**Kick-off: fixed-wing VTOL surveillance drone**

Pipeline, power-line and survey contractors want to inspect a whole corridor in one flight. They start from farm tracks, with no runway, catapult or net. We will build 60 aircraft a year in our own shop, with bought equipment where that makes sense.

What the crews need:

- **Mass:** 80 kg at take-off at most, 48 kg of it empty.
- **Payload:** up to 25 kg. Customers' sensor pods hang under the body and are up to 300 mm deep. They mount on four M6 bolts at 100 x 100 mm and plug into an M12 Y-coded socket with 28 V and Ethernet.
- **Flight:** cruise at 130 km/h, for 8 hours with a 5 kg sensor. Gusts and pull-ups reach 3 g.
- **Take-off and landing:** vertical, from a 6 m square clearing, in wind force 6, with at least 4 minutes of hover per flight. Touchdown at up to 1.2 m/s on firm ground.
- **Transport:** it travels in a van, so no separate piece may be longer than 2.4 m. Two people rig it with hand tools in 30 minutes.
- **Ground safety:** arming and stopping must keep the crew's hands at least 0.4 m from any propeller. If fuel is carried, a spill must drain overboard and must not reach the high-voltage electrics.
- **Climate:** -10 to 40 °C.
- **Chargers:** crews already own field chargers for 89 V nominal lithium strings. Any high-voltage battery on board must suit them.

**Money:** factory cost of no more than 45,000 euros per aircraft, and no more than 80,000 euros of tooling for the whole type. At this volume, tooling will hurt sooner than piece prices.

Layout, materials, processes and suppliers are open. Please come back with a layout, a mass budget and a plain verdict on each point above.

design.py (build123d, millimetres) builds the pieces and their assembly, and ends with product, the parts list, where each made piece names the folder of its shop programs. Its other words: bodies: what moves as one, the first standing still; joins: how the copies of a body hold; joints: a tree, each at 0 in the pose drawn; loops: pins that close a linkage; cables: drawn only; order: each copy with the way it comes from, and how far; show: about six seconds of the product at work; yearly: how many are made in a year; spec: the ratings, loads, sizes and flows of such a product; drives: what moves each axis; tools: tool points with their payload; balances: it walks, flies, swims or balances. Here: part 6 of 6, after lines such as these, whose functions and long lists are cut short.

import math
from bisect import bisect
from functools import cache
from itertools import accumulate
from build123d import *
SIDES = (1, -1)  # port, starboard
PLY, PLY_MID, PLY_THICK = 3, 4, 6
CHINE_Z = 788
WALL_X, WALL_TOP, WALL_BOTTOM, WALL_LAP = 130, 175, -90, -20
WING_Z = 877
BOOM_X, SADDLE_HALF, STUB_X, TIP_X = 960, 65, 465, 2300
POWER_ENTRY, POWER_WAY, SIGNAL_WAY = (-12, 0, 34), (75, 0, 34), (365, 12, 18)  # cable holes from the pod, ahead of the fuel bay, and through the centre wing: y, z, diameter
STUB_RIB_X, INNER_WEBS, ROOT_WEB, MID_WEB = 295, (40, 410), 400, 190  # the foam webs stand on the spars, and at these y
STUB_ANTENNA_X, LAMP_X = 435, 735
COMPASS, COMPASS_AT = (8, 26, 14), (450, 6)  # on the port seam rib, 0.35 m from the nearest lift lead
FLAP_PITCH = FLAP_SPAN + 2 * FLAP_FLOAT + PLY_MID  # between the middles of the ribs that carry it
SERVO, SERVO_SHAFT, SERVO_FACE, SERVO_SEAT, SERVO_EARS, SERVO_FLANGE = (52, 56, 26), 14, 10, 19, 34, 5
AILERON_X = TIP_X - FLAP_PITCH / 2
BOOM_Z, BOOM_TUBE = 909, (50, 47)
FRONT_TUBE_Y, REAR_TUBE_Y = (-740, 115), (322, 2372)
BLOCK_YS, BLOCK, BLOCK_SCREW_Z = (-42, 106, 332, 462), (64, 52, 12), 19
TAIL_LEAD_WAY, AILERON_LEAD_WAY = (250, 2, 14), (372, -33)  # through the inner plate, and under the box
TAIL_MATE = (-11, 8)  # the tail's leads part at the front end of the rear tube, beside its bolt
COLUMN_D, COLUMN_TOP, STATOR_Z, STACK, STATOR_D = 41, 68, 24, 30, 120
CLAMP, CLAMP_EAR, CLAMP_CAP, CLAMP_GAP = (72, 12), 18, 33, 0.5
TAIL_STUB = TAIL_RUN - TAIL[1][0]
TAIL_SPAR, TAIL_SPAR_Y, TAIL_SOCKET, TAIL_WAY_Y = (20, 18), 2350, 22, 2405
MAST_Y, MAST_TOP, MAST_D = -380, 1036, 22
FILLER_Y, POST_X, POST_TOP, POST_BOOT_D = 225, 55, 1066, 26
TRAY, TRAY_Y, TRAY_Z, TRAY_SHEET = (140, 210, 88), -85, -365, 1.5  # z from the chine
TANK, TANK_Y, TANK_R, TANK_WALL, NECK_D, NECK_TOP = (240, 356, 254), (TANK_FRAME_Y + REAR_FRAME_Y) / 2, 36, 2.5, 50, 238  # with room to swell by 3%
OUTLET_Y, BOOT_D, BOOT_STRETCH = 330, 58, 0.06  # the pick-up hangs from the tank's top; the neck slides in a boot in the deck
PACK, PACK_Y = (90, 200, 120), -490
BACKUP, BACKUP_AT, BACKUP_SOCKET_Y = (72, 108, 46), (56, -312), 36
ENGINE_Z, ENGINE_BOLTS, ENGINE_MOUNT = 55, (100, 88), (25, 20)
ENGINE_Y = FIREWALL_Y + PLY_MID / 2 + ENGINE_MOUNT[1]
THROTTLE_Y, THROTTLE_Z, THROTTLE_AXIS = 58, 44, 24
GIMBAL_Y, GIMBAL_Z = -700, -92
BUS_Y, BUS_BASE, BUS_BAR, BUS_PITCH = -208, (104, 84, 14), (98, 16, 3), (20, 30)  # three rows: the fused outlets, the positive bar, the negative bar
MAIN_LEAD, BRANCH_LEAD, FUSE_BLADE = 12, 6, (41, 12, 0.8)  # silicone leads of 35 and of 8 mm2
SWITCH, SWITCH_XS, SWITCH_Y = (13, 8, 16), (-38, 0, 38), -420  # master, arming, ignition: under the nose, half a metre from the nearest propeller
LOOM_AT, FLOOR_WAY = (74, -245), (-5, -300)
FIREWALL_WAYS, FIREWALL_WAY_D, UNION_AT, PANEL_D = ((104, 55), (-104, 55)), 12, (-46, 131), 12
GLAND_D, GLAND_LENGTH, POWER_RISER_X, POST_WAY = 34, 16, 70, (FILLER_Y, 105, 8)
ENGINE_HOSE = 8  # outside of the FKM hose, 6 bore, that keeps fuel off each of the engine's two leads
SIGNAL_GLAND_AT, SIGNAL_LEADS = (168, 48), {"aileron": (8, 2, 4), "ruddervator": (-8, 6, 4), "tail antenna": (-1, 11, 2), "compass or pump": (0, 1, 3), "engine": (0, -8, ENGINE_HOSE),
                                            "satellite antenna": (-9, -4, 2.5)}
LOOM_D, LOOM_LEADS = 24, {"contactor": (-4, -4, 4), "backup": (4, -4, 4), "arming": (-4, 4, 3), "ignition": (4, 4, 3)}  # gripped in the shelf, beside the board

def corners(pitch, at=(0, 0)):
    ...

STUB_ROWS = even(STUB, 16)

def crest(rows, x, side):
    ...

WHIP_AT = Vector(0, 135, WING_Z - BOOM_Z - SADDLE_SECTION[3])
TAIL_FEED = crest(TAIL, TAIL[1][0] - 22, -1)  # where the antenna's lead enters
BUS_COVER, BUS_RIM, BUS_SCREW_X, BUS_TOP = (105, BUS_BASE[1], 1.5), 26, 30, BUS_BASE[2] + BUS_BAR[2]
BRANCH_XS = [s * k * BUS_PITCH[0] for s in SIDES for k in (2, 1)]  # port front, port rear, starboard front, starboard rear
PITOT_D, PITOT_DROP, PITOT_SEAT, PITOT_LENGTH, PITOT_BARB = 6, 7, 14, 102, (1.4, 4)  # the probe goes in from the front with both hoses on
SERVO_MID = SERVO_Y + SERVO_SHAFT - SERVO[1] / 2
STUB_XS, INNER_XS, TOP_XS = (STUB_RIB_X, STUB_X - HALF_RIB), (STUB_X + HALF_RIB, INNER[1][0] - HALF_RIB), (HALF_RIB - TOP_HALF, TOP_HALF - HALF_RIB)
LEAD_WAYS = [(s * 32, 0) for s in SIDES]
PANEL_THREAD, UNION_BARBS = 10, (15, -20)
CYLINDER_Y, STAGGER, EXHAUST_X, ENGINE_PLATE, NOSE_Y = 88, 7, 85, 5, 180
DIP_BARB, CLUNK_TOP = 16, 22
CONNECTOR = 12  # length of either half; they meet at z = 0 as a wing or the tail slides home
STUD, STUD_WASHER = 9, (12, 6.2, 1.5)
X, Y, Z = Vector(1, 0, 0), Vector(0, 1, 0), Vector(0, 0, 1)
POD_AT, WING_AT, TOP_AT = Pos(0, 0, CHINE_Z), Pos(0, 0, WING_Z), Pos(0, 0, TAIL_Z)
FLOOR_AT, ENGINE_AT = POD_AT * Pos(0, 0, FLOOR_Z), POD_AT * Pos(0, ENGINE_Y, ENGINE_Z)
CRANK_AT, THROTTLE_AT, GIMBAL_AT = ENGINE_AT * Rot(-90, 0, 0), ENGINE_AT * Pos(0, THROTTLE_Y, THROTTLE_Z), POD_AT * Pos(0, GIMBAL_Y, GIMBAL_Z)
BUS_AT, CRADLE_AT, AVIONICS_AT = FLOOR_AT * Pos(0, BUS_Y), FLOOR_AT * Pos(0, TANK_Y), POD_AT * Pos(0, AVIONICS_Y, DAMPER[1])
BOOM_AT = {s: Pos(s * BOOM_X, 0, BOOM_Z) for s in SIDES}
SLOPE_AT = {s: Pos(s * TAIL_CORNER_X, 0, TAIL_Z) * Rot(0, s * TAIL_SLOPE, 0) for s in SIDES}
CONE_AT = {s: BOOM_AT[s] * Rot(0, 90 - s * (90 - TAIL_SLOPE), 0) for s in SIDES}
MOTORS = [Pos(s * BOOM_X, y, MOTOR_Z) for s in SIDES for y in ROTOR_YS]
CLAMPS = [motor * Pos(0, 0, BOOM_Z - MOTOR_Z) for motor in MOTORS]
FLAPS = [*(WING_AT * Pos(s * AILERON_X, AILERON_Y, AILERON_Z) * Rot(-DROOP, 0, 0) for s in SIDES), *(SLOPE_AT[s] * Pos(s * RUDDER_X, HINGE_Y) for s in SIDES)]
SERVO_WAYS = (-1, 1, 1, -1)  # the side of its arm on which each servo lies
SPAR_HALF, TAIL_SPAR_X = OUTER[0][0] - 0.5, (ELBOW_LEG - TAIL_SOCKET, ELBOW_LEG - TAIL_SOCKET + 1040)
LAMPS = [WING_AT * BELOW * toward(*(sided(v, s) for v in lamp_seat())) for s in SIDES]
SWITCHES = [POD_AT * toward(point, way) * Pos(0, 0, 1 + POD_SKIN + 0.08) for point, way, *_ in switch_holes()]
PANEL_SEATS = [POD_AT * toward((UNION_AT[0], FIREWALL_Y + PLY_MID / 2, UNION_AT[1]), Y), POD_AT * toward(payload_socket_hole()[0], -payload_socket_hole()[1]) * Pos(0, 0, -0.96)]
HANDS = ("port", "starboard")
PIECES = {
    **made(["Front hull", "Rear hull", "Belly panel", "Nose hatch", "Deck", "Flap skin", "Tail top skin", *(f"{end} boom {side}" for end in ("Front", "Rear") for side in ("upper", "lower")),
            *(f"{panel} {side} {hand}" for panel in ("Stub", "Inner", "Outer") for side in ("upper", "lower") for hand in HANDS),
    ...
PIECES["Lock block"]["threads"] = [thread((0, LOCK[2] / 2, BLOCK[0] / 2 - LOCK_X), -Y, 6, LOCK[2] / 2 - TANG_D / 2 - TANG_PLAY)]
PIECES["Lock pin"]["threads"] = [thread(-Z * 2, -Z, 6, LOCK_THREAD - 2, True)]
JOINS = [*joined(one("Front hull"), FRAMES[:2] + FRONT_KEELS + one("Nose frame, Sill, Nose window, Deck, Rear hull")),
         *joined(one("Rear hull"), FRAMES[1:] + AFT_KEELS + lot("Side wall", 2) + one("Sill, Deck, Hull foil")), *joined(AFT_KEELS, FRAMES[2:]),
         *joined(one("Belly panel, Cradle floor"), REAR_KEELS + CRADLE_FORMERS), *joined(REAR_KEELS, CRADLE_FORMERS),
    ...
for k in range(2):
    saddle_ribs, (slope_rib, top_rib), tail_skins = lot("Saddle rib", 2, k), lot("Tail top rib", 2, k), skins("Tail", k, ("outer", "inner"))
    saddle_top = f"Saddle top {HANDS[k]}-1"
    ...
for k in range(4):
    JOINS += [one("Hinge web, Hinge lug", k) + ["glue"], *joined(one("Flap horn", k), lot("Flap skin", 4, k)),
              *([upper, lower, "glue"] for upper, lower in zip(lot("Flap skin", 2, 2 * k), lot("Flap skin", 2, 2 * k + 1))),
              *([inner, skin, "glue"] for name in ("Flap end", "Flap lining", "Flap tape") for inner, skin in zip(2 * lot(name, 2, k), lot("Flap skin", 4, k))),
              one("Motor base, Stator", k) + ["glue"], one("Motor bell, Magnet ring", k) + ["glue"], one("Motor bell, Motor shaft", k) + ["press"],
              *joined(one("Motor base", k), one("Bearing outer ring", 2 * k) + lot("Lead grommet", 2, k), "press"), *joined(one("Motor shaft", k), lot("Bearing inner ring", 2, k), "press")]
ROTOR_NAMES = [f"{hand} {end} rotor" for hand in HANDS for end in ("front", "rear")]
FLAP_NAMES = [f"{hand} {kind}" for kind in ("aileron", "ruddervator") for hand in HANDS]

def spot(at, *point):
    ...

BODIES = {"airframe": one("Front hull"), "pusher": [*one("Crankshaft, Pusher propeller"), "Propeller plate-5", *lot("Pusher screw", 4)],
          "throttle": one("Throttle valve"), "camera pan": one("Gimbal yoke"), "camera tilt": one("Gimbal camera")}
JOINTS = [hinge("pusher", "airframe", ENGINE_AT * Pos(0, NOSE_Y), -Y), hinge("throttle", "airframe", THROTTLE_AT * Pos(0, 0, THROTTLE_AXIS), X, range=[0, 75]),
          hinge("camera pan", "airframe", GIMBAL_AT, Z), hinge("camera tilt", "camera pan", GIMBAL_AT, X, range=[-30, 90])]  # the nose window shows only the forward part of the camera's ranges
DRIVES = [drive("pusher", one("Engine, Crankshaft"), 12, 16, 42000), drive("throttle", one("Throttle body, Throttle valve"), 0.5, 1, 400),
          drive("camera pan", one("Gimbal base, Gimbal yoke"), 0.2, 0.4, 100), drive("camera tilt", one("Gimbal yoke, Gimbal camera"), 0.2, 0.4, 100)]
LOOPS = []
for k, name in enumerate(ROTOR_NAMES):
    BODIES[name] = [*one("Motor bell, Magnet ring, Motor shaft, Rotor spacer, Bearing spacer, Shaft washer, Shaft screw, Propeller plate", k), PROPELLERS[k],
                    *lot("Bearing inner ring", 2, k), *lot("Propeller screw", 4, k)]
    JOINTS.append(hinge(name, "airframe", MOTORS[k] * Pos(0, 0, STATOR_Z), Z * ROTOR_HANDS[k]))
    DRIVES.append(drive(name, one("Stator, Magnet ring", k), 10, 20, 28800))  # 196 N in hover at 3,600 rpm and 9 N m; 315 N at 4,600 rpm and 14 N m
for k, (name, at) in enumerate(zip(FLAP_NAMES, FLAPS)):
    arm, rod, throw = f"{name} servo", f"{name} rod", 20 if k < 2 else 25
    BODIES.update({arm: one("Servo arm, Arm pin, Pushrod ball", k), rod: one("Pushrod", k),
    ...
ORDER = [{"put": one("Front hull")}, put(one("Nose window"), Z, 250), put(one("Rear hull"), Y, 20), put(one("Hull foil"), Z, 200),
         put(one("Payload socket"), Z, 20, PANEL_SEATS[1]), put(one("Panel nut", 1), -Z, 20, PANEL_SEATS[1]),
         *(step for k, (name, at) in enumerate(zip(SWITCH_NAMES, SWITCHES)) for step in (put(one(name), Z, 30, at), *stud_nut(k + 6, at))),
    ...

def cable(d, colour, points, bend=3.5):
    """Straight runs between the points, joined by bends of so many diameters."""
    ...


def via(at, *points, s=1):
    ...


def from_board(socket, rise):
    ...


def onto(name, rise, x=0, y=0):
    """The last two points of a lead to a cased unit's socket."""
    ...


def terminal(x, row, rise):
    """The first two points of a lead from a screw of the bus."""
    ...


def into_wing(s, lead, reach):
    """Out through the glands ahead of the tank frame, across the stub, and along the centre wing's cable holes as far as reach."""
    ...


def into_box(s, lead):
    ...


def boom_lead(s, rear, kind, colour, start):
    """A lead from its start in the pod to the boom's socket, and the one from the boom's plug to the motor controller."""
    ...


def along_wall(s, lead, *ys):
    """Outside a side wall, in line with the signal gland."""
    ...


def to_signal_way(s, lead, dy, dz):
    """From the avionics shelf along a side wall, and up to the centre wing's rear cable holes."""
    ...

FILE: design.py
def wing_cables(k):
    s, hand, boom = SIDES[k], HANDS[k], BOOM_AT[SIDES[k]]
    lead_y, lead_z = SIGNAL_WAY[0], WING_Z - BOOM_Z + SIGNAL_WAY[1]
    shelf_edge = lambda x, z: via(POD_AT, (x, -168, z), s=s)
    level = lambda lead: SIGNAL_GLAND_AT[1] + SIGNAL_LEADS[lead][1]
    cables = []
    for rear, end in enumerate(("front", "rear")):
        for pole, colour in ((-1, "red"), (1, "black")):
            cables += boom_lead(s, rear, colour, colour, terminal(BRANCH_XS[2 * k + rear], pole, 70 - 8 * pole))
        cables += boom_lead(s, rear, "signal", "grey", from_board(f"{hand} {end} motor", 66 + 4 * rear) + shelf_edge(80, 66 + 4 * rear))
        for j, (side, y) in enumerate(corners((2, BRANCH_LEAD + 0.2))):
            points = via(CLAMPS[2 * k + rear], (20, y, -CLAMP_CAP), (LEAD_WAYS[0][0], y, -14), s=side) + via(MOTORS[2 * k + rear], (LEAD_WAYS[0][0], y, STATOR_Z), s=side)
            cables.append(cable(BRANCH_LEAD if j < 3 else 3, ("red", "yellow", "blue", "grey")[j], points))
    radio = lambda y: onto("Radio", 24 + y / 2, 6 * s, y)[::-1] + via(POD_AT, (-85, -175, 75 + y / 2))
    antenna, lamp = crest(STUB_ROWS, STUB_ANTENNA_X, 1), LAMPS[k]
    spar_top = via(WING_AT, (antenna.X, antenna.Y, antenna.Z - STUD - 14), (antenna.X, antenna.Y, antenna.Z - STUD), s=s)
    (mate_x, mate_z), (way_y, way_z, _) = TAIL_MATE, TAIL_LEAD_WAY
    to_tube = lambda dz: via(boom, (-50, lead_y - 4, lead_z + dz + 2), (-50, 325, mate_z + dz - 2), (-50, way_y, way_z + dz), (mate_x, way_y, way_z + dz), (mate_x, way_y + 34, mate_z + dz),
                             (mate_x, REAR_TUBE_Y[0] - CONNECTOR, mate_z + dz), s=s)
    in_tube = lambda dz: via(boom, (mate_x, REAR_TUBE_Y[0] + CONNECTOR, mate_z + dz), (mate_x, BLOCK_YS[-1] + 30, mate_z + dz), (0, REAR_TUBE_Y[1] - 60, dz),
                             (0, REAR_TUBE_Y[1] - CONNECTOR, dz), s=s)
    up_fin = lambda dy, x: via(CONE_AT[s], (0, REAR_TUBE_Y[1] + CONNECTOR, dy), (0, TAIL_WAY_Y, dy), (-x, TAIL_WAY_Y, dy))
    servo_end = lambda n: via(FLAPS[n], (SERVO_FACE + SERVO[0] + 25, SERVO_MID, 0), (SERVO_FACE + SERVO[0], SERVO_MID, 0), s=SERVO_WAYS[n])
    feed = lambda dx, dz: (TAIL_FEED.X + dx, TAIL_FEED.Y, TAIL_FEED.Z + dz)
    outside, ahead = along_wall(s, "satellite antenna", FILLER_Y, -176)
    sky = [*via(POD_AT, (POST_X, FILLER_Y, WALL_TOP + PLY - STUD), (POST_X, *POST_WAY[:2]), s=s), Vector(outside.X, FILLER_Y, CHINE_Z + POST_WAY[1]), outside, ahead]
    return [*cables, cable(2.5, "black", radio(-12) + into_wing(s, "stub antenna", STUB_RIB_X) + spar_top),
            cable(2.5, "black", radio(0) + into_box(s, "whip antenna") + via(boom, (-14, 100, -60), (0, WHIP_AT.Y, -60), (0, WHIP_AT.Y, WHIP_AT.Z + 8), s=s)),
            cable(4, "grey", from_board(f"{hand} lamp", 74) + shelf_edge(72, 74) + into_wing(s, "lamp", LAMP_X - 41) + via(lamp, (0, 0, -STUD - 14), (0, 0, -STUD))),
            cable(4, "black", from_board(f"{hand} aileron", level("aileron")) + to_signal_way(s, "aileron", 4, 0)
                  + via(boom, (-58, lead_y + 4, lead_z), (-42, *AILERON_LEAD_WAY), (42, *AILERON_LEAD_WAY), (SPAR_HALF - CONNECTOR - BOOM_X, lead_y + 3, lead_z - 5), s=s)),
            cable(4, "black", via(WING_AT, (SPAR_HALF + CONNECTOR, *SIGNAL_WAY[:2]), (AILERON_X - 226, *SIGNAL_WAY[:2]), s=s) + servo_end(k)),
            cable(4, "black", from_board(f"{hand} ruddervator", level("ruddervator")) + to_signal_way(s, "ruddervator", -4, 0) + to_tube(-2)), cable(4, "black", in_tube(-2)),
            cable(4, "black", up_fin(2.5, TAIL_STUB + FLAP_PITCH / 4 + 30) + servo_end(k + 2)),
            cable(2, "black", onto("Radio", 31, 6 * s, 12)[::-1] + to_signal_way(s, "tail antenna", 0, 5) + to_tube(2.5)), cable(2, "black", in_tube(2.5)),
            cable(2, "black", up_fin(-3, TAIL_STUB + 12) + via(SLOPE_AT[s], (TAIL_FEED.X + 10, TAIL_SPAR_Y + 20, -16), feed(8, 8), feed(-4, -4), feed(-13, -4), s=s)),
            cable(2.5, "black", sky + onto("Autopilot", 50, 6 * s, 12))]


def engine_cables():
    """From the units ahead of the tank frame to the engine, and the engine's own harness."""
    def to_engine(s):
        x, z = FIREWALL_WAYS[0]
        return along_wall(s, "engine", -70, 450) + via(POD_AT, (x, 520, z), (x, ENGINE_Y + 27, z), s=s) + via(ENGINE_AT, (38.4, 27, 0), s=s)

    coil = lambda s: via(ENGINE_AT, (35.7, 27, 14), (150, 27, 10), (150, CYLINDER_Y + s * STAGGER - 9, 0), s=s)
    pump = along_wall(-1, "compass or pump", -55, 460) + via(POD_AT, (-100, 490, 62))
    return [cable(ENGINE_HOSE, "orange", onto("Generator regulator", 48, 12, 6)[::-1] + to_engine(1)),
            cable(ENGINE_HOSE, "grey", onto("Engine control unit", 50, -20, -6)[::-1] + to_engine(-1)),
            cable(3, "grey", onto("Engine control unit", 35, -20, 6)[::-1] + pump + onto("Fuel pump", 45, -4, 3)),
            cable(3, "grey", onto("Engine control unit", 22, 0, -8)[::-1] + onto("Generator regulator", 20, 0, 6)), *(cable(3, "black", coil(s)) for s in SIDES),
            cable(4, "grey", via(THROTTLE_AT, (35, -10, THROTTLE_AXIS)) + via(ENGINE_AT, (35, 27, THROTTLE_Z + THROTTLE_AXIS), (20, 27, 32.8)))]


def hoses():
    union = lambda z: via(PANEL_SEATS[0], (0, 0, z))
    injector = UNION_AT[1] - ENGINE_Z - THROTTLE_Z
    top, drop = MAST_TOP - CHINE_Z - PITOT_DROP, PITOT_BARB[1] - PITOT_SEAT
    airspeed = lambda x: (via(POD_AT * Pos(x, MAST_Y), (0, drop, top), (0, 0, top), (0, 0, 110)) + via(POD_AT * Pos(2 * x, 0), (0, -590, 60), (0, -590, 25), (0, -330, 70))
                          + onto("Autopilot", 25, 2 * x, -13))
    return [cable(6, "yellow", via(FLOOR_AT * Pos(0, OUTLET_Y), (0, 0, TANK_WALL + CLUNK_TOP), (0, 0, TANK[2] - DIP_BARB))),
            cable(6, "yellow", via(FLOOR_AT * Pos(0, OUTLET_Y, TANK[2]), (0, 0, 13), (0, 0, 46)) + onto("Fuel pump", 50, 15)),
            cable(6, "yellow", onto("Fuel pump", 30, -15)[::-1] + union(-70) + union(UNION_BARBS[1])),
            cable(6, "yellow", union(UNION_BARBS[0]) + via(THROTTLE_AT, (UNION_AT[0], -40, injector), (0, -40, injector), (0, -17, injector))),
            *(cable(2.5, "blue", airspeed(s * PITOT_BARB[0])) for s in SIDES)]


def pod_cables():
    pack = lambda x, y: via(FLOOR_AT * Pos(x, PACK_Y + PACK[1] / 2 + 12, PACK[2] - 25), (0, 0, 0), (0, y, 0))
    main = lambda colour, points: cable(MAIN_LEAD, colour, points, 3.05)
    loom = lambda lead, high, low: from_board(lead, high) + via(POD_AT * Pos(*LOOM_AT), *((*LOOM_LEADS[lead][:2], z) for z in (high, low)))
    to_switch = lambda k, dx, dy, z, pole=0: via(POD_AT * Pos(*FLOOR_WAY), (dx, dy, z), (dx, dy, -212)) + via(SWITCHES[k], (pole, 0, 36), (pole, 0, SWITCH[2]))
    belly = lambda x: via(POD_AT, (x, TRAY_Y, -20)) + [(PANEL_SEATS[1] * Pos(0, 0, -PANEL_THREAD)).position + X * x]
    gimbal = lambda x: via(POD_AT, (x, GIMBAL_Y, 30), (x, GIMBAL_Y, -PLY))
    starter_return = via(BUS_AT * Pos(-BUS_PITCH[0], BUS_PITCH[1] + 7), (0, 0, BUS_TOP), (0, 0, 100))
    compass = via(WING_AT, (STUB_X - 45, SIGNAL_WAY[0], SIGNAL_WAY[1] - 5), (STUB_X - 45, *COMPASS_AT), (STUB_XS[1] - COMPASS[0], *COMPASS_AT))
    return [main("yellow", pack(37, 38) + pack(-37, 38)[::-1]), main("red", pack(-57, 0)[:1] + onto("Contactor", 39, -5, -8)),
            main("red", onto("Contactor", 40, 6, 8)[::-1] + terminal(0, 0, 96)[::-1]), main("black", pack(57, 60) + terminal(0, 1, 116)[::-1]),
            cable(5, "red", onto("Contactor", 54, -6, 8)[::-1] + onto("Generator regulator", 70, -12, -6)), cable(5, "black", starter_return + onto("Generator regulator", 70, -4, -6)),
            cable(4, "grey", loom("contactor", 40, -45) + onto("Contactor", 70, 6, -8)),
            cable(4, "red", via(FLOOR_AT * Pos(*BACKUP_AT), (0, BACKUP_SOCKET_Y, BACKUP[2] + 6), (0, BACKUP_SOCKET_Y, 76)) + to_switch(0, 4, -4, -110, -3)),
            cable(4, "red", loom("backup", 46, -30) + to_switch(0, -4, -4, -70, 3)),
            cable(3, "red", loom("arming", 52, -24) + to_switch(1, -4, 4, -60)),
            cable(3, "grey", loom("ignition", 34, -36) + to_switch(2, 4, 4, -80)),
            cable(4, "red", from_board("autopilot", 68) + onto("Autopilot", 22, 7, -6)), cable(5, "grey", from_board("signals", 78) + onto("Autopilot", 32, 6, 2)),
            cable(3, "grey", onto("Autopilot", 16, -6, 4)[::-1] + to_signal_way(1, "compass or pump", 0, -5) + compass),
            cable(4, "grey", from_board("radio", 88) + onto("Radio", 60, 0, -18)), cable(4, "grey", from_board("gimbal", 34) + gimbal(5)),
            cable(4, "green", onto("Radio", 18, 10, -19)[::-1] + gimbal(-5)), cable(4, "green", onto("Radio", 40, 0, 19)[::-1] + via(POD_AT, (-60, -150, 55)) + belly(-2.5)),
            cable(4, "grey", from_board("payload", 42) + via(POD_AT, (60, -150, 42)) + belly(2.5)),
            cable(5, "red", from_board("generator", 38) + via(POD_AT, (92, -168, 38)) + onto("Generator regulator", 80, 8, -6)),
            cable(4, "grey", from_board("engine", 34) + via(POD_AT, (100, -168, 34)) + onto("Engine control unit", 70, 16, -6))]


# Lift rail, 89 V (101 V fully charged), 165 A in hover and 520 A at the motors' peak: two packs in series, contactor with a 300 A slow fuse (35 mm2 leads, 15 A/mm2 at
#   the peak), covered bus bars, a 125 A fuse and a red and a black 8 mm2 lead through the boom's plug to each 130 V 150 A motor controller, then three 8 mm2 phases
#   and a Hall sensor lead to each stator. No lift lead enters the fuel bay, and each wall that they pass has a gland or a grommet.
# Starter, 20 A: the contactor's unswitched outlet (red) and the negative bar (black) feed the regulator, which cranks when the engine control unit asks.
#   Its lead to the engine (orange) and the engine's harness (grey) are drawn as the unbroken FKM hoses that they run in; fuel-proof sealant, left undrawn, closes both ends of each.
# Avionics rail, 28 V, 6.5 A: the generator (orange lead, regulator) and the backup battery (master switch) each reach it through three diodes. No fuse is common:
#   each servo (3 A), lamp (0.5 A), the radio and gimbal (2 A), the engine (3 A) and the contactor's coil (1 A) has its own. The payload (3 A) hangs on the generator alone.
# Autopilot rails, 2 x 5 V, 1 A: two converters with their own fuses. The compass, the satellite antennas and both airspeed hoses end on the autopilot;
#   the hoses lie in a loop, so that the hatch can be laid aside. All other antennas end on the radio.
# Signals: each servo and motor controller has a pulse line of its own from the autopilot. A short CAN bus inside the nose, terminated on the board and in the
#   autopilot, joins radio, gimbal, current sensor and engine control unit. Ethernet (green) takes the video of the gimbal and of the payload to the radio.
#   Every plug on the board latches and, but for the two lamps, fits only its own socket. The leads of the booms, the outer wings and the tail part at blind-mate plugs.
# The engine control unit drives the pump and, through the engine's harness, the throttle servo with its injector and both coils, and reads the crank sensor.
# Fuel: clunk, dip hose, bung in the tank's top, pump with shut-off valve, union in the firewall, injector; the filler cap lets air in. Each hose end has an ear clip, left undrawn
# Stop circuit: the arming switch lies in the contactor's coil circuit and cuts the lift rail; the ignition switch cuts the engine control unit, and with it pump and starter.
CABLES = [*pod_cables(), *engine_cables(), *hoses(), *wing_cables(0), *wing_cables(1)]

product = {
    "name": "SkyReach EN-DFF600 fixed-wing VTOL surveillance drone", "yearly": 60, "pieces": PIECES, "bodies": BODIES, "joins": JOINS, "joints": JOINTS, "loops": LOOPS,
    "drives": DRIVES, "balances": True, "tools": [{"on": "Payload tray-1", "at": spot(POD_AT, 0, TRAY_Y, TRAY_Z + TRAY_SHEET), "payload_kg": 25}],
    "cables": CABLES, "order": ORDER,
    "show": [{"move": {name: 720 for name in ROTOR_NAMES}, "seconds": 1.5, "steady": True},
             {"move": {**{name: 1440 for name in ROTOR_NAMES}, "pusher": 720, "throttle": 75, "camera tilt": 60}, "seconds": 1.5, "steady": True},
             {"move": {"pusher": 1440, **{f"{name} servo": throw for name, throw in zip(FLAP_NAMES, (20, -20, 25, 25))}, "camera pan": 45}, "seconds": 1.5},
             {"move": {"pusher": 2160, **{f"{name} servo": -throw for name, throw in zip(FLAP_NAMES, (20, -20, 25, 25))}, "camera pan": -45}, "seconds": 1.5}],
    "spec": {"grams": 48000, "volts": 89,
             "flows": [{"of": "petrol", "bar": 0, "in": spot(POD_AT, 0, FILLER_Y, NECK_TOP - 20), "out": spot(FLOOR_AT, 0, OUTLET_Y, TANK[2] + 11), "bore": 3}]},
}
